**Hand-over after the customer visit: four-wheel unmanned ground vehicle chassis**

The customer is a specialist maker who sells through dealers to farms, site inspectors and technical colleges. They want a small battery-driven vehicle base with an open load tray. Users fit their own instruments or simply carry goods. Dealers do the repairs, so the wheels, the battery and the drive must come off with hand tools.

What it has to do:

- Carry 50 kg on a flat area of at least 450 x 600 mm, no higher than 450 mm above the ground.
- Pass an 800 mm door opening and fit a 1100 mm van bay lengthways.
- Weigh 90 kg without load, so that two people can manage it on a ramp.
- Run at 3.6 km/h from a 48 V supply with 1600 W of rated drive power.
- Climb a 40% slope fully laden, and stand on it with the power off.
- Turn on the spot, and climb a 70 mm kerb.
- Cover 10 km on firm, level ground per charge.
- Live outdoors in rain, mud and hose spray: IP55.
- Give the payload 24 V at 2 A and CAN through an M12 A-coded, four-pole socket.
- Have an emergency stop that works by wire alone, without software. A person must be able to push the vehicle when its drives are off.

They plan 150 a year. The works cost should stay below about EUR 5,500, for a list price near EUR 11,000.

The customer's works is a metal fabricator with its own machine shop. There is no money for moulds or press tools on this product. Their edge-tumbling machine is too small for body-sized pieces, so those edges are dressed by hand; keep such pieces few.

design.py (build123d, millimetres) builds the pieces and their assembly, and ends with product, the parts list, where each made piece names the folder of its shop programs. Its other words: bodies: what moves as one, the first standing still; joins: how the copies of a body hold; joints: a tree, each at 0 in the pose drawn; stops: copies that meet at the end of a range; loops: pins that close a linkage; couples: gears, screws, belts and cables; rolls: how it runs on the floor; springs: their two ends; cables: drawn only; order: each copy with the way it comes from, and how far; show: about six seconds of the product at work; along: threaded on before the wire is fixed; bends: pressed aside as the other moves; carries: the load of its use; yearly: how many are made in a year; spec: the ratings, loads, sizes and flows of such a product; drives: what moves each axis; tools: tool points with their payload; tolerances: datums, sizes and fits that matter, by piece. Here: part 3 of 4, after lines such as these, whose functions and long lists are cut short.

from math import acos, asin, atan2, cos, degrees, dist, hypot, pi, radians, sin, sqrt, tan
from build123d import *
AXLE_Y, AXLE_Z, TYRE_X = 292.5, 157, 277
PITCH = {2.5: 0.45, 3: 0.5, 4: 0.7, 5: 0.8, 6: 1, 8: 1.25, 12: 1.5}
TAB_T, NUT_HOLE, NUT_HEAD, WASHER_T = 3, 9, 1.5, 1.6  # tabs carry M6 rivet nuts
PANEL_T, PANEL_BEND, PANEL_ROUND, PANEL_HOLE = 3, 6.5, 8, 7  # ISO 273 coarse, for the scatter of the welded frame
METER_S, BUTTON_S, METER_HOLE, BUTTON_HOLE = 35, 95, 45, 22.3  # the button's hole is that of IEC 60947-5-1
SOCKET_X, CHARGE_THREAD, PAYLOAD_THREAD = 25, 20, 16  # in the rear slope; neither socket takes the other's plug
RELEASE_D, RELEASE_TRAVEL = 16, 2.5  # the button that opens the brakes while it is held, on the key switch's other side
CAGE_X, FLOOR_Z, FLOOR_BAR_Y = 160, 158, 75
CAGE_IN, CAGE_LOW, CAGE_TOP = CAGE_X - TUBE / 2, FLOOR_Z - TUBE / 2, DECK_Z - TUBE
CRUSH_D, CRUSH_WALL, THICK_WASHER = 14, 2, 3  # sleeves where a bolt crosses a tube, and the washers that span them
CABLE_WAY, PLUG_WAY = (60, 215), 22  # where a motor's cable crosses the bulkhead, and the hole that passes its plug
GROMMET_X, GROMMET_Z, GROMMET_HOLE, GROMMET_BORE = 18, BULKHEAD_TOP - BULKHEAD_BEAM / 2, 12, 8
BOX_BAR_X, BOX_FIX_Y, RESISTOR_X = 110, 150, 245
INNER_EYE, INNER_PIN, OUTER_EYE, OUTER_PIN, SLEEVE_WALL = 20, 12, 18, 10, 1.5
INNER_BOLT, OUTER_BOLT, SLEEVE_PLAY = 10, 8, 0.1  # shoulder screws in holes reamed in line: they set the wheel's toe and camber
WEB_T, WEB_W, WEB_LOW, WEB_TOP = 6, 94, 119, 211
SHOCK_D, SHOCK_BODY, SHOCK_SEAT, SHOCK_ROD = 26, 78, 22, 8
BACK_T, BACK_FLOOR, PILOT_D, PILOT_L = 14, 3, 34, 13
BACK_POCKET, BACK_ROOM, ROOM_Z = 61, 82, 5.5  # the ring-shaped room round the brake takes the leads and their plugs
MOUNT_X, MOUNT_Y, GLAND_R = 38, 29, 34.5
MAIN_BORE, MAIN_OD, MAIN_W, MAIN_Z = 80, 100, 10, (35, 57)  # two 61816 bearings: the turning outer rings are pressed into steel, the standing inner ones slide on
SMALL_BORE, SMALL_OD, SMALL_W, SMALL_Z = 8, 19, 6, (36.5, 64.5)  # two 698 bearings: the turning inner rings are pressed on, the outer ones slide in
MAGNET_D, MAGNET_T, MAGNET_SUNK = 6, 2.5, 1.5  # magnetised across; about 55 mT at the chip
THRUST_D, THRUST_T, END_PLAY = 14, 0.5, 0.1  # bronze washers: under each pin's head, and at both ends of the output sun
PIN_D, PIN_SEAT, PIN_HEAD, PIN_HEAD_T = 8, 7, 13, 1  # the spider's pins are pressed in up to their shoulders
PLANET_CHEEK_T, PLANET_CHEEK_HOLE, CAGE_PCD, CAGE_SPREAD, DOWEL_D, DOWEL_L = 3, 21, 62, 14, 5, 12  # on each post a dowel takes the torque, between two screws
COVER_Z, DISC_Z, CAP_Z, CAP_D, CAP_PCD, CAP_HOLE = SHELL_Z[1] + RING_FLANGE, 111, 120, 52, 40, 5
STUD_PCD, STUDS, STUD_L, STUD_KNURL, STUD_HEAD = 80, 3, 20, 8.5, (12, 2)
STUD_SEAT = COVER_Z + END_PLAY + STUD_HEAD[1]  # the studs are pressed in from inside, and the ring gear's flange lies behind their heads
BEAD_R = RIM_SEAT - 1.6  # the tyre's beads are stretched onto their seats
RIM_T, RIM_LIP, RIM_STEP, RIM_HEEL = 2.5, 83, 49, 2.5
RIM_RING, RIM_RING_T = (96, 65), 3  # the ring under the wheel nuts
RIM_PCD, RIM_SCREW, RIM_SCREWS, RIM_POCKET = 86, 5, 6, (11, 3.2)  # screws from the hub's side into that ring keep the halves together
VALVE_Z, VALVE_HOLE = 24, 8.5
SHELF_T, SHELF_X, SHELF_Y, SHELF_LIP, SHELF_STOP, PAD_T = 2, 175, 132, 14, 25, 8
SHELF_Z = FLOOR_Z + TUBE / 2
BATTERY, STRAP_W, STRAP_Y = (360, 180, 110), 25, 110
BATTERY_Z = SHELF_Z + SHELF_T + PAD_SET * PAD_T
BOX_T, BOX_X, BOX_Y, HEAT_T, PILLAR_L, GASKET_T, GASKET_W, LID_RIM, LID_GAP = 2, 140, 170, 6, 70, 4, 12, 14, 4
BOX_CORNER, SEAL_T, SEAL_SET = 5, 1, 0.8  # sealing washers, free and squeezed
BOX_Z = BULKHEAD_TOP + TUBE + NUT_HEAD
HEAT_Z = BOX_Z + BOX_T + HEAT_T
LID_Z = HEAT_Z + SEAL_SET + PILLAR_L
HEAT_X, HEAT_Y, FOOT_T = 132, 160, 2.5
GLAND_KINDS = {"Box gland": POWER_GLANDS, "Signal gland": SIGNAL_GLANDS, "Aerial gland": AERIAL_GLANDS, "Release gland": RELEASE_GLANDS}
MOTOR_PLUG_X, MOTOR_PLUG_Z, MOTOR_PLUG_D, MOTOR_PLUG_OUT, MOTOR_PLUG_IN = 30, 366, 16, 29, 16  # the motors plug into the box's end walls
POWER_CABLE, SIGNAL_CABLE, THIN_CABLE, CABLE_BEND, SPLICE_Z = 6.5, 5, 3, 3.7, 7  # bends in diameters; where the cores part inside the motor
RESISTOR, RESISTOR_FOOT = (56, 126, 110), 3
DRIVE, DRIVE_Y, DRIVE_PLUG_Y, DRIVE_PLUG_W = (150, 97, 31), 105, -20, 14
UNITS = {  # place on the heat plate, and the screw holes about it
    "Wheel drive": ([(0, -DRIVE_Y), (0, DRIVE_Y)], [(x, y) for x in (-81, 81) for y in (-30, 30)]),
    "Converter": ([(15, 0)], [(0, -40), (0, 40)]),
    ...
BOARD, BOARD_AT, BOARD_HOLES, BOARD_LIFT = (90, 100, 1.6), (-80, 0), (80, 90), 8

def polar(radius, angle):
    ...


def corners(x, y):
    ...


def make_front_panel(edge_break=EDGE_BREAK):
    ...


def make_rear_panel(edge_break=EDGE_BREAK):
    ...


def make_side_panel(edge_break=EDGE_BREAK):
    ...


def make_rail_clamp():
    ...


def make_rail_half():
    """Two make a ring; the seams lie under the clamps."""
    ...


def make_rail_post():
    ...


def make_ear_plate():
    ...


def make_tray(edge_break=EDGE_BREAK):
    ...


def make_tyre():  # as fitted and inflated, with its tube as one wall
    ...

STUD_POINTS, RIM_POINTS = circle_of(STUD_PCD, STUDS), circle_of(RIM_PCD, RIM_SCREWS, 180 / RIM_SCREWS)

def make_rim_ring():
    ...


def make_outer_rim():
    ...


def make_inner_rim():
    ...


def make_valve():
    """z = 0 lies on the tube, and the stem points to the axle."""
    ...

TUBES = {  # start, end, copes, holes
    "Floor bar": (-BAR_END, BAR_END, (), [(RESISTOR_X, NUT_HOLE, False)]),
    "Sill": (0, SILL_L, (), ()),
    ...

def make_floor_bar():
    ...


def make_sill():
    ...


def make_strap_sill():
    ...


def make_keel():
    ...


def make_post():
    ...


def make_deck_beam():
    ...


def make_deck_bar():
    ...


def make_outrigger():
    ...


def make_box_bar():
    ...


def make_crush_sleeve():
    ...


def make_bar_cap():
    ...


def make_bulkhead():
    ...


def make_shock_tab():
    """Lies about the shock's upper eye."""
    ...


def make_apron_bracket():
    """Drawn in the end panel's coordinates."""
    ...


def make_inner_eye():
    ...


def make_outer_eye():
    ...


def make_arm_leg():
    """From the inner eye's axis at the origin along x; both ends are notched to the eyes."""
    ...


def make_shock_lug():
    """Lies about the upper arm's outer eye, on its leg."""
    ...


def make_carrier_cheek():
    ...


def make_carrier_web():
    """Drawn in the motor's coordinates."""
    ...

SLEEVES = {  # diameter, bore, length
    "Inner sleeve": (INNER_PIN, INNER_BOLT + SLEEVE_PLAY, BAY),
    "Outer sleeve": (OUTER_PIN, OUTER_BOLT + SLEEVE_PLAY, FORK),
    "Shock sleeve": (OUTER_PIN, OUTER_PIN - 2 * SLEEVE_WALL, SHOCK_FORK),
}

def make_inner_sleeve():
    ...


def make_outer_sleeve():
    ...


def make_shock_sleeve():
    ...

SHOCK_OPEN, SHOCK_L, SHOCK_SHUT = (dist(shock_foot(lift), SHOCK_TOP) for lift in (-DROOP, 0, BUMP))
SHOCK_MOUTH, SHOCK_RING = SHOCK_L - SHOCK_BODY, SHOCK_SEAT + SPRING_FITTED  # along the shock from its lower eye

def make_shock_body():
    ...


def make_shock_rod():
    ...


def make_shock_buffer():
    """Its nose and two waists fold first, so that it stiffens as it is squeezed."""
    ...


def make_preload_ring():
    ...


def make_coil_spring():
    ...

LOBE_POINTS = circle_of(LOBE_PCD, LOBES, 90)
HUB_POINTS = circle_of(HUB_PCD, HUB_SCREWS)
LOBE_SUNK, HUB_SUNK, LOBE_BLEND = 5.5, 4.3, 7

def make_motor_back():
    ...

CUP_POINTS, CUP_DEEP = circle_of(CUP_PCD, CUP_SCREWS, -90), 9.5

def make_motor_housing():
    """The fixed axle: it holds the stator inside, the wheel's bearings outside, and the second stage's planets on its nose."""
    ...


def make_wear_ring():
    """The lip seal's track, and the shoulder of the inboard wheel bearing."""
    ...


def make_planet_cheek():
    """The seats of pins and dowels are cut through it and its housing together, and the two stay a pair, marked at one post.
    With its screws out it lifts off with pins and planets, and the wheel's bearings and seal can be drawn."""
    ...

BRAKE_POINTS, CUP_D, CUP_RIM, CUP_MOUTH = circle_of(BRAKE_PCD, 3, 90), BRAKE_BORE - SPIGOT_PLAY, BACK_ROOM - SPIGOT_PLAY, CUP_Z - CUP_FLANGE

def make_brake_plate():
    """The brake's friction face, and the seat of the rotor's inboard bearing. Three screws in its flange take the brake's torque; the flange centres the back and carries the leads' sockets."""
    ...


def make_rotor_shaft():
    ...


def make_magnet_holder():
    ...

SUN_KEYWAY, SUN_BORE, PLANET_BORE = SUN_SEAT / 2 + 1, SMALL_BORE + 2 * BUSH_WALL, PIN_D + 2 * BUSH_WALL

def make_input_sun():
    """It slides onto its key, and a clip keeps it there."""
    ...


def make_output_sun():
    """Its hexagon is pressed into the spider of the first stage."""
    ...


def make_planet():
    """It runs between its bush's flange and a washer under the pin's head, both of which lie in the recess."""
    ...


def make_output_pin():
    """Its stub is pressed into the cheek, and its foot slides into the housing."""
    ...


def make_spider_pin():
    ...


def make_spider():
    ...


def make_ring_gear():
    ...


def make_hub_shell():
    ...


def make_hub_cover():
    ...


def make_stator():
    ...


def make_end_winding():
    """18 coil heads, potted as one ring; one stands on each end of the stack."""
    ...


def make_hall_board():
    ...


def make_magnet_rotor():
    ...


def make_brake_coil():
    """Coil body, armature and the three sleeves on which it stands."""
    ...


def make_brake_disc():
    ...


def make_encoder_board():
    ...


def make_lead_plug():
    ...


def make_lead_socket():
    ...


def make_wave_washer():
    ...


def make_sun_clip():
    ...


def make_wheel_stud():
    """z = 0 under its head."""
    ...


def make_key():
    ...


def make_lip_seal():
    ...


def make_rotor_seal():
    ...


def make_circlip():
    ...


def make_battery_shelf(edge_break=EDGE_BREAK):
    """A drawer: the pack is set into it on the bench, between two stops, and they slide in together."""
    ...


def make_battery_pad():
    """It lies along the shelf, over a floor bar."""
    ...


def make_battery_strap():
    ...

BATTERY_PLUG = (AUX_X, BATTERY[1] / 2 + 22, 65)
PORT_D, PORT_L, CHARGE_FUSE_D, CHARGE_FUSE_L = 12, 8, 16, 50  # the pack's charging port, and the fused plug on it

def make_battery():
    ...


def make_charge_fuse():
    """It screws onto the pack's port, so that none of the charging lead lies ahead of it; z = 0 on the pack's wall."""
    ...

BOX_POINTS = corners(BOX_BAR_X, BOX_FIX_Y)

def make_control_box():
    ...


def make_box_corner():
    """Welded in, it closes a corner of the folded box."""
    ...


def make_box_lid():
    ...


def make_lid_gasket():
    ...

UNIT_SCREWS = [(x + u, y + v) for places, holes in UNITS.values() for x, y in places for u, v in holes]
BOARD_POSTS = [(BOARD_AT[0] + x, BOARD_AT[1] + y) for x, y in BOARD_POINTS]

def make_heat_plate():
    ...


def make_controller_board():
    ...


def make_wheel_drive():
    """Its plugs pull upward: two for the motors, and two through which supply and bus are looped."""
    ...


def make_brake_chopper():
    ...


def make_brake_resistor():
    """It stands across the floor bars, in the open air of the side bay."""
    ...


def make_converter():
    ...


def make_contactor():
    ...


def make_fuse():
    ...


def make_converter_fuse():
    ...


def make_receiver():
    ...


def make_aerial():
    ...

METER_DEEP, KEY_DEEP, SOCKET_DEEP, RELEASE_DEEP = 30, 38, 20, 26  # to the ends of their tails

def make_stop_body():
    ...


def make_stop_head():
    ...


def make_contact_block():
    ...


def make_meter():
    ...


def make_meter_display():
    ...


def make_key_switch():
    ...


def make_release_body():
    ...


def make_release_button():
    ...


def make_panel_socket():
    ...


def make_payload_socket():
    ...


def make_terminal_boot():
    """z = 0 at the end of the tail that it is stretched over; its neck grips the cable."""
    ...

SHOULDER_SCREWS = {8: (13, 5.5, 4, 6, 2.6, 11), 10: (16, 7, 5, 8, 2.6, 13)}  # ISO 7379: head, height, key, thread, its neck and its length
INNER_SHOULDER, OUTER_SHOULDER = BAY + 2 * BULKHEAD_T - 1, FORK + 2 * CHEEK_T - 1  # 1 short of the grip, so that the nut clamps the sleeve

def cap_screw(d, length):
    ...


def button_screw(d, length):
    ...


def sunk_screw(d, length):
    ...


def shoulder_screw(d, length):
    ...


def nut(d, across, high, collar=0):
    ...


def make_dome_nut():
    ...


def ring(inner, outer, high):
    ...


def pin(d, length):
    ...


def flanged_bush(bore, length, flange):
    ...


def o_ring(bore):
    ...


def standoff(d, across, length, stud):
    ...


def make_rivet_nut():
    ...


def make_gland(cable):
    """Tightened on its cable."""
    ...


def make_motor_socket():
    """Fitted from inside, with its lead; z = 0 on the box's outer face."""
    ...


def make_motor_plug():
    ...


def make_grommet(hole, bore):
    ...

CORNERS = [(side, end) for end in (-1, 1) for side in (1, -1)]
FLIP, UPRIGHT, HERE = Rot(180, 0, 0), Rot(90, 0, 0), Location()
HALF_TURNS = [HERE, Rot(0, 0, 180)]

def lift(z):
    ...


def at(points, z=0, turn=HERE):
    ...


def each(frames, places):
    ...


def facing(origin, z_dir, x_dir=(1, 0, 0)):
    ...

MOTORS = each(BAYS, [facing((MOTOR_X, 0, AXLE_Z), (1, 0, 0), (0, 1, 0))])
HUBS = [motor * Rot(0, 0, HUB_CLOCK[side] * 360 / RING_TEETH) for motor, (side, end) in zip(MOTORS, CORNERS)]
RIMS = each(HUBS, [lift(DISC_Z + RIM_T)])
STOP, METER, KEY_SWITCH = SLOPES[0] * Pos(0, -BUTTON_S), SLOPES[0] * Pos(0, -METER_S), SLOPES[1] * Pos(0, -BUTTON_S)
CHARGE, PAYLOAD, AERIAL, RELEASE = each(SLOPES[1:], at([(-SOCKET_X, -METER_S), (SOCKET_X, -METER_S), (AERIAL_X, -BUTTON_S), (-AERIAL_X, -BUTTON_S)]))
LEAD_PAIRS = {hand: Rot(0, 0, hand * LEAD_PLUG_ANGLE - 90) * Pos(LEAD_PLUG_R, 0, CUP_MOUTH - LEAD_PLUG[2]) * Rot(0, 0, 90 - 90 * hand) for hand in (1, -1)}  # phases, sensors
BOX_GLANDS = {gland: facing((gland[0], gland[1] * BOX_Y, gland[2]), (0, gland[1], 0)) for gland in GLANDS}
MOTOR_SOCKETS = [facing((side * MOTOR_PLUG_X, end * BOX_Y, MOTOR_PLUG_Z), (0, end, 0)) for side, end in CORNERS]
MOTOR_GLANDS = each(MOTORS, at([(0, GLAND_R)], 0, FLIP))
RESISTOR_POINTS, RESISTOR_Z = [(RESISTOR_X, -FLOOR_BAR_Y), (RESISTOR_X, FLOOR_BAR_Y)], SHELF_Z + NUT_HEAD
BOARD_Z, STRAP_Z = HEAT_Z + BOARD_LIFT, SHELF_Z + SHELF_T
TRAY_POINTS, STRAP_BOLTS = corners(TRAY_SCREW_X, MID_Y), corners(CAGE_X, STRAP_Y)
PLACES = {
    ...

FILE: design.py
    "Cup screw": each(MOTORS, at(CUP_POINTS, CUP_MOUTH, FLIP)),
    **{f"{lead} {half}": each(MOTORS, [LEAD_PAIRS[hand]]) for lead, hand in (("Phase", 1), ("Sensor", -1)) for half in ("plug", "socket")},
    "Back screw": each(MOTORS, at(LOBE_POINTS, LOBE_SUNK, FLIP)),
    "Mount screw": each(MOTORS, at(corners(MOUNT_X, MOUNT_Y), -WEB_T, FLIP)),
    "Motor gland": each(MOTOR_GLANDS, [lift(SEAL_SET)]),
    "Hub screw": each(HUBS, at(HUB_POINTS, DISC_Z - HUB_SUNK)),
    "Wheel stud": each(HUBS, at(STUD_POINTS, STUD_SEAT)),
    "Wheel nut": each(RIMS, at(STUD_POINTS, RIM_T + RIM_RING_T)),
    "Outer rim": RIMS,
    "Rim ring": each(RIMS, [lift(RIM_T)]),
    "Rim screw": each(RIMS, at(RIM_POINTS, -RIM_T, FLIP)),
    "Inner rim": each(RIMS, [FLIP]),
    "Valve": each(RIMS, [facing((-BEAD_R, 0, VALVE_Z), (1, 0, 0), (0, 0, 1))]),
    "Tyre": [facing((side * TYRE_X, end * AXLE_Y, AXLE_Z), (end, 0, 0), (0, *polar(1, 90 + 100 * -end))) for side, end in CORNERS],  # front and rear treads point opposite ways
    # battery and control box
    "Battery shelf": [lift(SHELF_Z)],
    "Battery pad": at([(0, -FLOOR_BAR_Y), (0, FLOOR_BAR_Y)], STRAP_Z),
    "Battery": [lift(BATTERY_Z)],
    "Charge fuse": [facing((GROMMET_X, BATTERY[1] / 2, BATTERY_Z + BATTERY_PLUG[2]), (0, 1, 0))],
    "Battery strap": at([(-CAGE_X, 0), (CAGE_X, 0)], STRAP_Z),
    "Strap bolt": at(STRAP_BOLTS, CAGE_LOW - THICK_WASHER, FLIP),
    "Strap nut": at(STRAP_BOLTS, STRAP_Z + SHELF_T),
    "Brake resistor": at([(RESISTOR_X, 0)], RESISTOR_Z),
    "Resistor screw": at(RESISTOR_POINTS, RESISTOR_Z + RESISTOR_FOOT),
    "Control box": [lift(BOX_Z)],
    "Box corner": at(corners(BOX_X - BOX_CORNER / 2, BOX_Y - BOX_CORNER / 2), BOX_Z),
    **{name: [BOX_GLANDS[gland] * lift(SEAL_SET) for gland in glands] for name, glands in GLAND_KINDS.items()},
    "Gland seal": [*MOTOR_GLANDS, *BOX_GLANDS.values()],
    "Gland nut": each(BOX_GLANDS.values(), [lift(-BOX_T) * FLIP]),
    **{name: MOTOR_SOCKETS for name in ("Motor socket", "Motor socket nut", "Motor plug")},
    "Socket seal": each(MOTOR_SOCKETS, [lift(-BOX_T) * FLIP]),
    "Heat plate": [lift(HEAT_Z - HEAT_T)],
    **{name: at(places, HEAT_Z) for name, (places, holes) in UNITS.items()},
    "Wheel drive": [turn * Pos(0, DRIVE_Y, HEAT_Z) for turn in HALF_TURNS[::-1]],
    "Unit screw": at(UNIT_SCREWS, HEAT_Z + FOOT_T),
    "Board post": at(BOARD_POSTS, HEAT_Z),
    "Controller board": at([BOARD_AT], BOARD_Z),
    "Board screw": at(BOARD_POSTS, BOARD_Z + BOARD[2]),
    "Box pillar": at(BOX_POINTS, HEAT_Z + SEAL_SET),
    "Lid gasket": [lift(LID_Z - GASKET_T)],
    "Box lid": [lift(LID_Z + BOX_T) * FLIP],
    "Bonded seal": at(BOX_POINTS, HEAT_Z) + at(BOX_POINTS, LID_Z + BOX_T) + [AERIAL],
    "Lid screw": at(BOX_POINTS, LID_Z + BOX_T + SEAL_SET),
    # controls
    **{name: [STOP] for name in ("Stop body", "Stop head", "Stop contacts")},
    **{name: [METER] for name in ("Meter", "Meter display")},
    "Meter nut": [METER * lift(-PANEL_T) * FLIP],
    "Key switch": [KEY_SWITCH],
    "Switch nut": each([STOP, KEY_SWITCH], [lift(-PANEL_T) * FLIP]),
    "Panel socket": [CHARGE],
    "Socket nut": [CHARGE * lift(-PANEL_T) * FLIP],
    "Payload socket": [PAYLOAD],
    "Payload nut": [PAYLOAD * lift(-PANEL_T) * FLIP],
    "Terminal boot": [METER * lift(-METER_DEEP), KEY_SWITCH * lift(-KEY_DEEP), CHARGE * lift(-SOCKET_DEEP), PAYLOAD * lift(-SOCKET_DEEP)],
    "Aerial": [AERIAL * lift(SEAL_SET)],
    "Aerial nut": [AERIAL * lift(-PANEL_T) * FLIP],
    **{name: [RELEASE] for name in ("Release body", "Release button")},
    "Release nut": [RELEASE * lift(-PANEL_T) * FLIP],
}


def copies(name, piece):
    return [place * piece for place in PLACES[name]]


if __name__ == "__main__":
    assembly = Compound(children=[
        *copies("Floor bar", make_floor_bar()),  # Floor bar
        *copies("Bar cap", make_bar_cap()),  # Bar cap
        *copies("Sill", make_sill()),  # Sill
        *copies("Strap sill", make_strap_sill()),  # Strap sill
        *copies("Keel", make_keel()),  # Keel
        *copies("Crush sleeve", make_crush_sleeve()),  # Crush sleeve
        *copies("Post", make_post()),  # Post
        *copies("Bulkhead", make_bulkhead()),  # Bulkhead
        *copies("Box bar", make_box_bar()),  # Box bar
        *copies("Deck beam", make_deck_beam()),  # Deck beam
        *copies("Deck bar", make_deck_bar()),  # Deck bar
        *copies("Outrigger", make_outrigger()),  # Outrigger
        *copies("Shock tab", make_shock_tab()),  # Shock tab
        *copies("Apron bracket", make_apron_bracket()),  # Apron bracket

        *copies("Rail half", make_rail_half()),  # Rail half
        *copies("Rail post", make_rail_post()),  # Rail post
        *copies("Ear plate", make_ear_plate()),  # Ear plate
        *copies("Rivet nut", make_rivet_nut()),  # Rivet nut
        *copies("Front panel", make_front_panel()),  # Front panel
        *copies("Rear panel", make_rear_panel()),  # Rear panel
        *copies("Side panel", make_side_panel()),  # Side panel
        *copies("Rail clamp", make_rail_clamp()),  # Rail clamp
        *copies("Panel washer", ring(6.4, 12, WASHER_T)),  # Panel washer
        *copies("Panel screw", cap_screw(6, 25)),  # Panel screw
        *copies("Tray", make_tray()),  # Tray
        *copies("Tray screw", sunk_screw(6, 35)),  # Tray screw
        *copies("Wide washer", ring(6.4, 17, THICK_WASHER)),  # Wide washer
        *copies("Tray nut", nut(6, 10, 5.2, 1.8)),  # Tray nut
        *copies("Inner eye", make_inner_eye()),  # Inner eye
        *copies("Outer eye", make_outer_eye()),  # Outer eye
        *copies("Arm leg", make_arm_leg()),  # Arm leg
        *copies("Shock lug", make_shock_lug()),  # Shock lug
        *copies("Inner bush", flanged_bush(INNER_PIN, 12, 20)),  # Inner bush
        *copies("Outer bush", flanged_bush(OUTER_PIN, 9, 18)),  # Outer bush
        *copies("Inner sleeve", make_inner_sleeve()),  # Inner sleeve
        *copies("Inner bolt", shoulder_screw(INNER_BOLT, INNER_SHOULDER)),  # Inner bolt
        *copies("Inner washer", ring(8.4, 16, WASHER_T)),  # Inner washer
        *copies("Inner nut", nut(8, 13, 6.8, 2.4)),  # Inner nut
        *copies("Outer sleeve", make_outer_sleeve()),  # Outer sleeve
        *copies("Outer bolt", shoulder_screw(OUTER_BOLT, OUTER_SHOULDER)),  # Outer bolt
        *copies("Outer washer", ring(6.4, 12, WASHER_T)),  # Outer washer
        *copies("Outer nut", nut(6, 10, 5.2, 1.8)),  # Outer nut
        *copies("Shock sleeve", make_shock_sleeve()),  # Shock sleeve
        *copies("Shock bolt", cap_screw(6, 35)),  # Shock bolt
        *copies("Shock nut", nut(6, 10, 5.2, 1.8)),  # Shock nut
        *copies("Carrier cheek", make_carrier_cheek()),  # Carrier cheek
        *copies("Carrier web", make_carrier_web()),  # Carrier web
        *copies("Shock body", make_shock_body()),  # Shock body
        *copies("Shock rod", make_shock_rod()),  # Shock rod
        *copies("Shock buffer", make_shock_buffer()),  # Shock buffer
        *copies("Preload ring", make_preload_ring()),  # Preload ring
        *copies("Coil spring", make_coil_spring()),  # Coil spring
        *copies("Motor socket", make_motor_socket()),  # Motor socket
        *copies("Motor plug", make_motor_plug()),  # Motor plug
        *copies("Motor socket nut", nut(MOTOR_PLUG_D, 19, 3)),  # Motor socket nut
        *copies("Socket seal", ring(MOTOR_PLUG_D, MOTOR_PLUG_D + 4, SEAL_T)),  # Socket seal
        *copies("Grommet", make_grommet(GROMMET_HOLE, GROMMET_BORE)),  # Grommet
        *copies("Cable grommet", make_grommet(PLUG_WAY, POWER_CABLE)),  # Cable grommet
        *copies("Motor back", make_motor_back()),  # Motor back
        *copies("Motor housing", make_motor_housing()),  # Motor housing
        *copies("Wear ring", make_wear_ring()),  # Wear ring
        *copies("Planet cheek", make_planet_cheek()),  # Planet cheek
        *copies("Cheek dowel", pin(DOWEL_D, DOWEL_L)),  # Cheek dowel
        *copies("Cheek screw", sunk_screw(3, 10)),  # Cheek screw
        *copies("Brake plate", make_brake_plate()),  # Brake plate
        *copies("Rotor shaft", make_rotor_shaft()),  # Rotor shaft
        *copies("Magnet holder", make_magnet_holder()),  # Magnet holder
        *copies("Input sun", make_input_sun()),  # Input sun
        *copies("Output sun", make_output_sun()),  # Output sun
        *copies("Spider", make_spider()),  # Spider
        *copies("Stator", make_stator()),  # Stator
        *copies("Hall board", make_hall_board()),  # Hall board
        *copies("Magnet rotor", make_magnet_rotor()),  # Magnet rotor
        *copies("Brake coil", make_brake_coil()),  # Brake coil
        *copies("Brake disc", make_brake_disc()),  # Brake disc
        *copies("Hub shell", make_hub_shell()),  # Hub shell
        *copies("Ring gear", make_ring_gear()),  # Ring gear
        *copies("Hub cover", make_hub_cover()),  # Hub cover
        *copies("End winding", make_end_winding()),  # End winding
        *copies("Planet", make_planet()),  # Planet
        *copies("Planet bush", flanged_bush(PIN_D, 7.5, 15)),  # Planet bush
        *copies("Output pin", make_output_pin()),  # Output pin
        *copies("Spider pin", make_spider_pin()),  # Spider pin
        *copies("Planet washer", ring(PIN_D + 0.2, THRUST_D, THRUST_T)),  # Planet washer
        *copies("Sun washer", ring(SMALL_BORE + 0.2, THRUST_D, THRUST_T)),  # Sun washer
        *copies("Sun clip", make_sun_clip()),  # Sun clip
        *copies("Wave washer", make_wave_washer()),  # Wave washer
        *copies("Sun bush", ring(SMALL_BORE, SUN_BORE, 12)),  # Sun bush
        *copies("Key", make_key()),  # Key
        *copies("Rotor bearing inner", ring(SMALL_BORE, 11.5, SMALL_W)),  # Rotor bearing inner
        *copies("Rotor bearing outer", ring(11.6, SMALL_OD, SMALL_W)),  # Rotor bearing outer
        *copies("Wheel bearing inner", ring(MAIN_BORE, 92.9, MAIN_W)),  # Wheel bearing inner
        *copies("Wheel bearing outer", ring(93, MAIN_OD, MAIN_W)),  # Wheel bearing outer
        *copies("Circlip", make_circlip()),  # Circlip
        *copies("Lip seal", make_lip_seal()),  # Lip seal
        *copies("Rotor seal", make_rotor_seal()),  # Rotor seal
        *copies("Back O-ring", o_ring(BACK_ROOM)),  # Back O-ring
        *copies("Hub O-ring", o_ring(96)),  # Hub O-ring
        *copies("Encoder magnet", pin(MAGNET_D, MAGNET_T)),  # Encoder magnet
        *copies("Encoder board", make_encoder_board()),  # Encoder board
        *copies("Encoder screw", cap_screw(2.5, 6)),  # Encoder screw
        *copies("Brake screw", button_screw(3, 35)),  # Brake screw
        *copies("Cup screw", cap_screw(3, 10)),  # Cup screw
        *copies("Phase plug", make_lead_plug()),  # Phase plug
        *copies("Sensor plug", make_lead_plug()),  # Sensor plug
        *copies("Phase socket", make_lead_socket()),  # Phase socket
        *copies("Sensor socket", make_lead_socket()),  # Sensor socket
        *copies("Back screw", cap_screw(5, 16)),  # Back screw
        *copies("Mount screw", cap_screw(6, 16)),  # Mount screw
        *copies("Motor gland", make_gland(POWER_CABLE)),  # Motor gland
        *copies("Hub screw", cap_screw(4, 16)),  # Hub screw
        *copies("Wheel stud", make_wheel_stud()),  # Wheel stud
        *copies("Wheel nut", make_dome_nut()),  # Wheel nut
        *copies("Outer rim", make_outer_rim()),  # Outer rim
        *copies("Rim ring", make_rim_ring()),  # Rim ring
        *copies("Rim screw", button_screw(RIM_SCREW, 8)),  # Rim screw
        *copies("Inner rim", make_inner_rim()),  # Inner rim
        *copies("Valve", make_valve()),  # Valve
        *copies("Tyre", make_tyre()),  # Tyre
        *copies("Battery shelf", make_battery_shelf()),  # Battery shelf
        *copies("Battery pad", make_battery_pad()),  # Battery pad
        *copies("Battery", make_battery()),  # Battery
        *copies("Charge fuse", make_charge_fuse()),  # Charge fuse
        *copies("Battery strap", make_battery_strap()),  # Battery strap
        *copies("Strap bolt", cap_screw(6, 35)),  # Strap bolt
        *copies("Strap nut", nut(6, 10, 5.2, 1.8)),  # Strap nut
        *copies("Brake resistor", make_brake_resistor()),  # Brake resistor
        *copies("Resistor screw", cap_screw(6, 20)),  # Resistor screw
        *copies("Control box", make_control_box()),  # Control box
        *copies("Box corner", make_box_corner()),  # Box corner
        *copies("Box gland", make_gland(POWER_CABLE)),  # Box gland
        *copies("Signal gland", make_gland(SIGNAL_CABLE)),  # Signal gland
        *copies("Aerial gland", make_gland(THIN_CABLE)),  # Aerial gland
        *copies("Release gland", make_gland(THIN_CABLE)),  # Release gland
        *copies("Gland seal", ring(12, 15, SEAL_T)),  # Gland seal
        *copies("Gland nut", nut(12, 15, 2.8)),  # Gland nut
        *copies("Aerial", make_aerial()),  # Aerial
        *copies("Aerial nut", nut(6.35, 8, 2)),  # Aerial nut
        *copies("Heat plate", make_heat_plate()),  # Heat plate
        *copies("Wheel drive", make_wheel_drive()),  # Wheel drive
        *copies("Converter", make_converter()),  # Converter
        *copies("Contactor", make_contactor()),  # Contactor
        *copies("Fuse", make_fuse()),  # Fuse
        *copies("Converter fuse", make_converter_fuse()),  # Converter fuse
        *copies("Brake chopper", make_brake_chopper()),  # Brake chopper
        *copies("Receiver", make_receiver()),  # Receiver
        *copies("Unit screw", cap_screw(4, 8)),  # Unit screw
        *copies("Board post", standoff(3, 5.5, BOARD_LIFT, 5)),  # Board post
        *copies("Controller board", make_controller_board()),  # Controller board
        *copies("Board screw", button_screw(3, 6)),  # Board screw
        *copies("Box pillar", standoff(6, 10, PILLAR_L, 24)),  # Box pillar
        *copies("Lid gasket", make_lid_gasket()),  # Lid gasket
        *copies("Box lid", make_box_lid()),  # Box lid
        *copies("Bonded seal", ring(6.4, 10, SEAL_T)),  # Bonded seal
        *copies("Lid screw", button_screw(6, 12)),  # Lid screw
        *copies("Stop body", make_stop_body()),  # Stop body
        *copies("Stop head", make_stop_head()),  # Stop head
        *copies("Stop contacts", make_contact_block()),  # Stop contacts
        *copies("Meter", make_meter()),  # Meter
        *copies("Meter display", make_meter_display()),  # Meter display
        *copies("Meter nut", ring(METER_HOLE - 1, 52, 6)),  # Meter nut
        *copies("Key switch", make_key_switch()),  # Key switch
        *copies("Switch nut", ring(22, 29, 6)),  # Switch nut
        *copies("Panel socket", make_panel_socket()),  # Panel socket
        *copies("Socket nut", nut(CHARGE_THREAD, 23, 3)),  # Socket nut
        *copies("Payload socket", make_payload_socket()),  # Payload socket
        *copies("Payload nut", nut(PAYLOAD_THREAD, 19, 3)),  # Payload nut
        *copies("Terminal boot", make_terminal_boot()),  # Terminal boot
        *copies("Release body", make_release_body()),  # Release body
        *copies("Release button", make_release_button()),  # Release button
        *copies("Release nut", nut(RELEASE_D, 18, 3)),  # Release nut
    ])


# ================================================================ product
def names(piece, *which):
    return [f"{piece}-{k + 1}" for k in which or range(len(PLACES[piece]))]


def thread(d, start, end, male=False, points=((0, 0),), pitch=None):
    return [{"male": male, "d": d, "pitch": pitch or PITCH[d], "from": [x, y, start], "to": [x, y, end]} for x, y in points]


def made(name, material, finish, **more):
    return {name: {"folder": name.lower().replace(" ", "_"), "material": material, "finish": finish, **more}}


def bought(name, what, finish=None, material=None, grams=None, **more):
    return {name: {"bought": what, **{key: value for key, value in (("finish", finish), ("material", material), ("grams", grams)) if value}, **more}}


STEEL, SHEET_STEEL, GEAR_STEEL, SHEET_ALU, BAR_ALU = "mild steel S235", "steel DC01", "case-hardening steel 16MnCr5", "aluminium 5052-H32", "aluminium 6061-T6"
STRONG_STEEL = "structural steel S355"
BLACK, RED = "#262626 paint", "#f0262c paint"
MOTOR = "frameless torque motor 70 x 18, bore 40, 48 V 400 W, 1.25 N m, Hall sensors"
BRAKE = "spring-applied brake 1 N m, 24 V 9 W, bore 8, 56 x 29"
SHOCK = "oil damper for a coil-over with rebound buffer, 156 between eyes when open, stroke 50"
STOP_BUTTON = "emergency stop button 22 mm, 40 mm head, twist release, 2 NC, IP65"
METER_UNIT = "round battery meter 55 mm, 24 V, CAN, potted, IP65"
RELEASE_BUTTON = "panel push button 16 mm, momentary, flush, 3 A, with potted lead, IP67"
WHEEL_BEARING = "thin section bearing 61816-2RS C3 80 x 100 x 10, radial, 12.7 kN"
GLAND = "brass cable gland M12 x 1.5, cable 3 to 6.5 mm, IP68"

# Screws and nuts without a locking insert are set with medium threadlocker.
PIECES = {}
for entry in [
    *[made(name, STEEL, BLACK) for name in (*TUBES, "Crush sleeve", "Bar cap", "Shock tab", "Apron bracket", "Rail half", "Rail post", "Ear plate")],
    made("Shock lug", STEEL, BLACK),
    *[made(name, STRONG_STEEL, BLACK) for name in ("Inner eye", "Outer eye", "Arm leg", "Bulkhead", "Carrier cheek", "Carrier web", "Battery strap")],
    *[made(name, SHEET_ALU, RED) for name in ("Front panel", "Rear panel", "Side panel")],
    *[made(name, SHEET_STEEL, BLACK) for name in ("Rail clamp", "Battery shelf")],
    made("Tray", SHEET_ALU, "#3a3a3c gloss paint"),
    *[made(name, "stainless steel 420", "ground steel") for name in SLEEVES],
    made("Coil spring", "spring steel", BLACK),
    made("Motor back", BAR_ALU, "aluminium", threads=thread(6, 0, BACK_T, points=corners(MOUNT_X, MOUNT_Y)) + thread(12, 0, ROOM_Z, points=[(0, GLAND_R)])),
    *[made(name, BAR_ALU, "aluminium") for name in ("Motor housing", "Magnet holder")],
    made("Wear ring", "stainless steel 420", "ground steel"),
    made("Hub shell", STRONG_STEEL, "zinc steel"),
    made("Brake plate", "steel C45", "steel"),
    made("Rotor shaft", "alloy steel 42CrMo4", "steel"),
    *[made(name, GEAR_STEEL, "steel") for name in ("Input sun", "Output sun", "Planet", "Output pin", "Spider pin")],
    *[made(name, "steel C45", "steel") for name in ("Spider", "Planet cheek")],
    made("Ring gear", "alloy steel 42CrMo4", "blackened steel"),
    made("Hub cover", "steel C45", "nickel"),
    *[made(name, STRONG_STEEL, "chrome") for name in ("Outer rim", "Inner rim")],
    made("Rim ring", STRONG_STEEL, "chrome", threads=thread(RIM_SCREW, 0, RIM_RING_T, points=RIM_POINTS)),
    *[made(name, SHEET_ALU, "#303032 paint") for name in ("Control box", "Box lid")],
    made("Box corner", BAR_ALU, "#303032 paint"),
    made("Heat plate", SHEET_ALU, "aluminium"),
    *[made(name, "foam", "black foam") for name in ("Lid gasket", "Battery pad")],  # closed-cell EPDM
    made("Controller board", "FR4", "green"),
    bought("Tyre", "pneumatic tyre 13 x 6.00-6 with inner tube, 315 x 147, 120 kg at 1.5 bar", "#2b2b2b rubber", "rubber NR", 2100),
    bought("Valve", "straight valve of the inner tube, 8.5 x 32, with cap", "black rubber", "rubber EPDM", 8),
    *[bought(name, MOTOR, finish, material, grams) for name, finish, material, grams in (("Stator", "steel", "laminated silicon steel", 161), ("End winding", "copper", "copper, potted", 55), ("Hall board", "green", "glass-epoxy board", 3), ("Magnet rotor", "nickel", "steel ring with neodymium magnets", 112))],
    bought("Brake coil", BRAKE, "zinc steel", STEEL, 305),
    bought("Brake disc", BRAKE, "black", "steel hub, aluminium disc with linings", 25),
    bought("Encoder board", "on-axis magnetic encoder module 24 mm, 14 bit, 5 V", "green", "glass-epoxy board", 3),
    bought("Encoder magnet", "MAGNET 6x2.5"),
    *[bought(f"Rotor bearing {race}", "sealed ball bearing 698-2RS 8 x 19 x 6", "ground steel", "bearing steel") for race in ("inner", "outer")],
    *[bought(f"Wheel bearing {race}", WHEEL_BEARING, "ground steel", "bearing steel", 76) for race in ("inner", "outer")],
    bought("Circlip", "shaft circlip DIN 471 80 x 2.5, groove 76.5 x 2.65", "blackened steel", "spring steel", 28, flexible=True),
    bought("Lip seal", "rotary shaft seal 85 x 100 x 9, type AS with dust lip, nbr", "black rubber", "rubber NBR", 40),
    bought("Rotor seal", "rotary shaft seal 8 x 14 x 4, type A, fkm", "black rubber", "rubber FKM", 1),
    bought("Back O-ring", "ORING 82x2"),
    bought("Hub O-ring", "ORING 96x2"),
    bought("Key", "parallel key DIN 6885 A 2 x 2 x 8", "steel", "steel C45"),
    bought("Sun clip", "DIN6799 5"),
    bought("Wave washer", "bearing preload wave spring that clings in a 19 mm bore, 19 x 15.3 x 0.25, 25 N", "bright steel", "spring steel", 0.17, flexible=True),
    *[bought(name, "thrust washer 8 x 14 x 0.5, bronze", "bronze", "phosphor bronze") for name in ("Planet washer", "Sun washer")],
    *[bought(f"Phase {half}", f"keyed cable {half}, 3 poles, 15 A (30 A peak), 10 x 5", "yellow plastic", "PA6", 1.5) for half in ("plug", "socket")],
    *[bought(f"Sensor {half}", f"keyed cable {half}, 8 poles in two rows, 1 A, 10 x 5", "white plastic", "PA6", 0.8) for half in ("plug", "socket")],
    *[bought(name, what, "bronze", "steel strip with sintered bronze and PTFE lining", grams) for name, what, grams in (
        ("Planet bush", "flanged composite bush 8 x 10 x 7.5, flange 15", 2.3), ("Sun bush", "wrapped composite bush 8 x 10 x 12", 2.5),
        ("Outer bush", "flanged composite bush 10 x 12 x 9, flange 18", 3.4), ("Inner bush", "flanged composite bush 12 x 14 x 12, flange 20", 5))],
    bought("Shock body", SHOCK, "black", "aluminium", 110, threads=thread(SHOCK_D, SHOCK_RING - 25, SHOCK_L - 13, True, pitch=1)),
    bought("Shock rod", SHOCK, "chrome", "steel", 90),
    bought("Preload ring", "spring preload ring M26 x 1, with locking screw", "black", "aluminium", 12, threads=thread(SHOCK_D, SHOCK_RING - 3, SHOCK_RING + 5, pitch=1)),
    bought("Shock buffer", "slit progressive bump stop 8 x 22 x 30, microcellular polyurethane, 4 kN at its block length of 7", "black foam", "polyurethane foam", 6),
    bought("Grommet", "push-in rubber grommet 8 x 12, groove 6", "black rubber", "rubber EPDM"),
    bought("Cable grommet", "slit push-in rubber grommet 6.5 x 22, groove 6", "black rubber", "rubber EPDM"),
    bought("Terminal boot", "push-on terminal boot for a 14 mm tail and a 5 mm cable, IP67", "black rubber", "rubber EPDM"),
    *[bought(name, GLAND, "nickel", "brass", 15, threads=thread(12, 0, -6, True)) for name in ("Motor gland", *GLAND_KINDS)],
    bought("Motor socket", "keyed hybrid panel socket M16, rear mount, 3 x 20 A and 12 signal pins, IP67", "nickel", "brass", 18, threads=thread(MOTOR_PLUG_D, -BOX_T, 12, True, pitch=1)),
    bought("Motor plug", "keyed hybrid cable plug M16 with cable grip, IP67", "black plastic", "PA6", 12, threads=thread(MOTOR_PLUG_D, 5, 12, pitch=1)),
    bought("Motor socket nut", "panel nut M16 x 1", "nickel", "brass", threads=thread(MOTOR_PLUG_D, 0, 3, pitch=1)),
    bought("Gland seal", "sealing washer 12 x 15 x 1, nbr", "black rubber", "rubber NBR"),
    bought("Socket seal", "sealing washer 16 x 20 x 1, nbr", "black rubber", "rubber NBR"),
    bought("Bonded seal", "bonded seal 6.4 x 10 x 1, nbr in a steel ring", "black rubber", "rubber NBR"),
    bought("Gland nut", "gland locknut M12 x 1.5", "nickel", "brass", threads=thread(12, 0, 2.8)),
    bought("Rivet nut", "blind rivet nut M6, flat head, sheet 0.5-3, steel", "blackened steel", "zinc steel", 4.3, threads=thread(6, -7.5, -14)),
    bought("Tray screw", "ISO10642 M6x35", "stainless steel"),
    bought("Panel screw", "ISO4762 M6x25", "stainless steel"),
    bought("Wide washer", "thick washer DIN 7349 M6, 6.4 x 17 x 3", "zinc steel", "steel"),
    bought("Panel washer", "ISO7089 M6", "stainless steel"),
    *[bought(name, f"shoulder screw {d} x {length}, M{m}, ISO 7379, 12.9", "blackened steel", "alloy steel 12.9", threads=thread(m, -length - neck, -length - tail, True))
      for name, d, length in (("Inner bolt", INNER_BOLT, INNER_SHOULDER), ("Outer bolt", OUTER_BOLT, OUTER_SHOULDER)) for m, neck, tail in [SHOULDER_SCREWS[d][3:]]],
    *[bought(name, what, "blackened steel") for name, what in (("Inner washer", "ISO7089 M8"), ("Inner nut", "ISO7040 M8"), ("Outer washer", "ISO7089 M6"), ("Outer nut", "ISO7040 M6"))],
    *[bought(name, what) for name, what in (
        ("Shock bolt", "ISO4762 M6x35"), ("Shock nut", "ISO7040 M6"), ("Strap bolt", "ISO4762 M6x35"), ("Strap nut", "ISO7040 M6"), ("Tray nut", "ISO7040 M6"),
        ("Cheek dowel", "ISO2338 5x12"), ("Cheek screw", "ISO10642 M3x10"), ("Brake screw", "ISO7380 M3x35"), ("Back screw", "ISO4762 M5x16"), ("Mount screw", "ISO4762 M6x16"), ("Hub screw", "ISO4762 M4x16"),
        ("Cup screw", "ISO4762 M3x10"), ("Resistor screw", "ISO4762 M6x20"), ("Unit screw", "ISO4762 M4x8"), ("Board screw", "ISO7380 M3x6"), ("Lid screw", "ISO7380 M6x12"))],
    bought("Wheel stud", "knurled press-in wheel stud M8 x 20, head 12 x 2, 10.9, with sealant under the head", "zinc steel", "steel", threads=thread(8, DISC_Z - STUD_SEAT, STUD_L, True)),
    bought("Encoder screw", "ISO4762 M2.5x6", "stainless steel"),
    bought("Rim screw", "ISO7380 M5x8", "chrome"),
    bought("Wheel nut", "DIN1587 M8", "chrome"),
    bought("Board post", "hexagon standoff M3 x 8, male 5", "brass", "brass", threads=thread(3, 0, -5, True) + thread(3, BOARD_LIFT, 1.5)),
    bought("Box pillar", "hexagon standoff M6 x 70, male 24", "zinc steel", "steel", threads=thread(6, 0, -24, True) + thread(6, PILLAR_L, PILLAR_L - 15)),
    bought("Battery", "lithium battery 48 V 20 Ah in a sealed steel case, with 100 A protection board, thermistor and CAN; charging ends at 53.3 V", "#2c2c2e paint", "steel case, lithium cells", 9500,
           threads=[{"male": True, "d": PORT_D, "pitch": 1, "from": [GROMMET_X, BATTERY[1] / 2, BATTERY_PLUG[2]], "to": [GROMMET_X, BATTERY[1] / 2 + PORT_L, BATTERY_PLUG[2]]}]),
    bought("Charge fuse", "ceramic fuse 6.3 x 32, 10 A 125 V DC, in a screw-on plug M12, 2 poles, IP67", "black plastic", "PA6", 18, threads=thread(PORT_D, 0, PORT_L, pitch=1)),
    bought("Wheel drive", "two-axis servo drive 24-60 V, 2 x 15 A (30 A peak), CANopen", "black", "aluminium", 550),
    bought("Brake chopper", "shunt regulator for a 48 V bus, adjustable, set to 54.2 V +-0.3, 10 A, with overload cut-out", "black", "aluminium", 70),
    bought("Brake resistor", "finned braking resistor 6 ohm 400 W with thermal fuse, IP65", "aluminium", "aluminium", 1050),
    bought("Converter", "DC converter 36-72 V to 24 V 5 A, potted", "aluminium", "aluminium", 290),
    bought("Contactor", "DC contactor 48 V 100 A with precharge resistor, coil 24 V 4 W", "black plastic", "PBT, copper", 260),
    bought("Fuse", "MIDI fuse 80 A 58 V in its holder", "black plastic", "PA6", 55),
    bought("Converter fuse", "blade fuse 5 A 58 V in its holder", "black plastic", "PA6", 15),
    bought("Receiver", "radio receiver 2.4 GHz, S.BUS, 5 V", "black plastic", "ABS", 20),
    bought("Aerial", "2.4 GHz stub aerial for a panel, with 0.8 m lead, IP67", "black plastic", "brass, TPU", 9, threads=thread(6.35, 0, -9, True, pitch=0.706)),
    bought("Aerial nut", "SMA panel nut 1/4-36", "brass", "brass", threads=thread(6.35, 0, 2, pitch=0.706)),
    bought("Stop body", STOP_BUTTON, "dark chrome", "zinc", 20, threads=thread(22, -0.5, -18, True, pitch=1.5)),
    bought("Stop head", STOP_BUTTON, "#f0203c plastic", "PA6", 14),
    bought("Stop contacts", "clip-on contact block 2 NC, 10 A, sealed", "grey plastic", "PA6", 28),
    bought("Meter", METER_UNIT, "black plastic", "ABS", 35, threads=thread(METER_HOLE - 1, 0, -21, True, pitch=1.5)),
    bought("Meter display", METER_UNIT, "#9aa0a0 plastic", "glass", 3),
    bought("Meter nut", "meter ring nut M44 x 1.5", "black plastic", "PA6", threads=thread(METER_HOLE - 1, 0, 6, pitch=1.5)),
    bought("Key switch", "key switch 22 mm, 1 NO, 60 V 10 A, IP65", "chrome", "zinc", 55, threads=thread(22, -0.5, -18, True, pitch=1.5)),
    bought("Switch nut", "panel ring nut M22 x 1.5", "black plastic", "PA6", threads=thread(22, 0, 6, pitch=1.5)),
    bought("Panel socket", "charging inlet M20 with cap, 2 poles, 60 V 10 A, IP67", "nickel", "zinc", 24, threads=thread(CHARGE_THREAD, 0, -13, True, pitch=1)),
    bought("Socket nut", "panel nut M20 x 1", "nickel", "brass", threads=thread(CHARGE_THREAD, 0, 3, pitch=1)),
    bought("Payload socket", "panel socket M12 A with cap, 4 pins, M16 thread, 60 V 4 A, IP67", "nickel", "brass", 21, threads=thread(PAYLOAD_THREAD, 0, -13, True, pitch=1.5)),
    bought("Release body", RELEASE_BUTTON, "stainless steel", "stainless steel 304", 13.7, threads=thread(RELEASE_D, 0, -15, True, pitch=1)),
    bought("Release button", RELEASE_BUTTON, "stainless steel", "stainless steel 304", 2.3),
    bought("Release nut", "panel nut M16 x 1", "nickel", "brass", threads=thread(RELEASE_D, 0, 3, pitch=1)),
    bought("Payload nut", "panel nut M16 x 1.5", "nickel", "brass", threads=thread(PAYLOAD_THREAD, 0, 3, pitch=1.5)),
]:
    PIECES.update(entry)

ABOVE, BELOW = [0, 0, 1], [0, 0, -1]
bodies, joins, joints, stops, loops, couples, springs, bends, drives, cables = {"frame": []}, [], [], [], [], [], [], [], [], []


def spot(place, *p):
    return list((place * Pos(*p)).position)


def way(place, *p):
    return list((place * Pos(*p)).position - place.position)


def put(what, toward=None, travel=60, **more):
    return {"put": what, **({"from": toward, "travel": travel} if toward else {}), **more}


def group(name, *steps):
    return {"group": name, "steps": list(steps)}


def join(kind, first, second):
    """Pairs two lists of copies; each of the shorter takes an equal share of the longer."""
    count = max(len(first), len(second))
    joins.extend([first[k * len(first) // count], second[k * len(second) // count], kind] for k in range(count))


def one_by_one(piece, which, toward, travel):
    """Each copy comes along a direction of its own coordinates."""
    return [put(names(piece, k), way(PLACES[piece][k], *toward), travel) for k in which]


# ---------------------------------------------------------------- frame: MIG welded in a jig, then coated
# The pivot holes of bulkheads and cheeks are reamed in line after welding.
# Bulkheads, cheeks, lugs and tabs are welded on gauges 0.2 longer than the sleeves, and the bolts draw them shut
join("weld", names("Floor bar") * 2, names("Bar cap"))
join("weld", names("Sill"), names("Floor bar") * 3)
join("weld", names("Keel") * 2, names("Floor bar") + names("Bulkhead", 0, 2))
join("weld", names("Strap sill", 1, 0, 3, 2) + names("Outrigger", 1, 0, 3, 2), names("Crush sleeve"))
join("weld", names("Floor bar"), names("Strap sill"))
join("weld", names("Strap sill"), names("Post", *range(4)))
join("weld", names("Bulkhead", 0, 2, 1, 3), names("Post"))
join("weld", names("Box bar"), names("Bulkhead", 0, 2) * 2)
join("weld", names("Deck beam") * 4, names("Post"))
join("weld", names("Deck bar"), names("Deck beam") * 2)
join("weld", names("Deck beam") * 2, names("Outrigger"))
join("weld", names("Deck beam") * 2, names("Shock tab"))
join("weld", names("Post", 5, 4, 6, 7), names("Apron bracket"))
join("weld", names("Rail half", 0, 2), names("Rail half", 1, 3))
join("weld", names("Rail half", 0, 1) * 2, names("Outrigger"))
join("weld", names("Rail half", 0, 1) * 2, names("Deck beam", 0, 0, 1, 1))
EAR_HALVES = (1, 0, 0, 0, 0, 1, 1, 1)
POST_HALVES = (1, 1, 0, 0, 0, 0, 1, 1)
for level in (0, 2):
    join("weld", names("Rail half", *[level + k for k in POST_HALVES]), names("Rail post"))
    join("weld", names("Rail half", *[level + k for k in EAR_HALVES]), names("Ear plate"))
join("crimp", names("Ear plate"), names("Rivet nut", *range(16)))
join("crimp", names("Apron bracket") + names("Bar cap"), names("Rivet nut", *range(16, 24)))
join("crimp", names("Box bar") * 2, names("Rivet nut", *range(24, 28)))
join("crimp", names("Floor bar"), names("Rivet nut", 28, 29))
join("snap", names("Bulkhead", 1, 1, 2, 2, 3, 3, 3), names("Grommet"))
join("snap", names("Bulkhead", 0, 2), names("Cable grommet"))
join("weld", names("Control box"), names("Box corner"))
join("glue", names("Control box"), names("Heat plate"))  # heat-conducting adhesive, which also seals the floor's holes
join("glue", names("Box lid"), names("Lid gasket"))
join("glue", names("Battery shelf"), names("Battery pad"))
join("snap", names("Stop body"), names("Stop contacts"))
join("glue", names("Meter"), names("Meter display"))  # potted
join("press", names("Meter") + names("Key switch") + names("Panel socket") + names("Payload socket"), names("Terminal boot"))

order = [
    put(names("Floor bar")),
    *one_by_one("Bar cap", range(4), ABOVE, 20),
    put(names("Sill") + names("Strap sill") + names("Keel"), ABOVE, 40),
    put(names("Post", *range(4)), ABOVE, 40),
    put(names("Bulkhead", 0, 2), ABOVE, 260),
    put(names("Box bar"), ABOVE, 120),
    put(names("Deck beam"), ABOVE, 40),
    put(names("Post", *range(4, 8)), BELOW, 40),
    put(names("Bulkhead", 1, 3), BELOW, 170),
    put(names("Deck bar") + names("Outrigger") + names("Shock tab"), ABOVE, 50),
    put(names("Crush sleeve"), BELOW, 25),
    put(names("Apron bracket"), BELOW, 50),
    *[put([half], ABOVE, 40) for half in names("Rail half", 0, 1)],
    put(names("Rail post"), ABOVE, 60),
    put(names("Ear plate"), ABOVE, 60),
    *[put([half], ABOVE, 40) for half in names("Rail half", 2, 3)],
    *one_by_one("Rivet nut", range(30), ABOVE, 20),
    *one_by_one("Grommet", range(7), BELOW, 15),
]
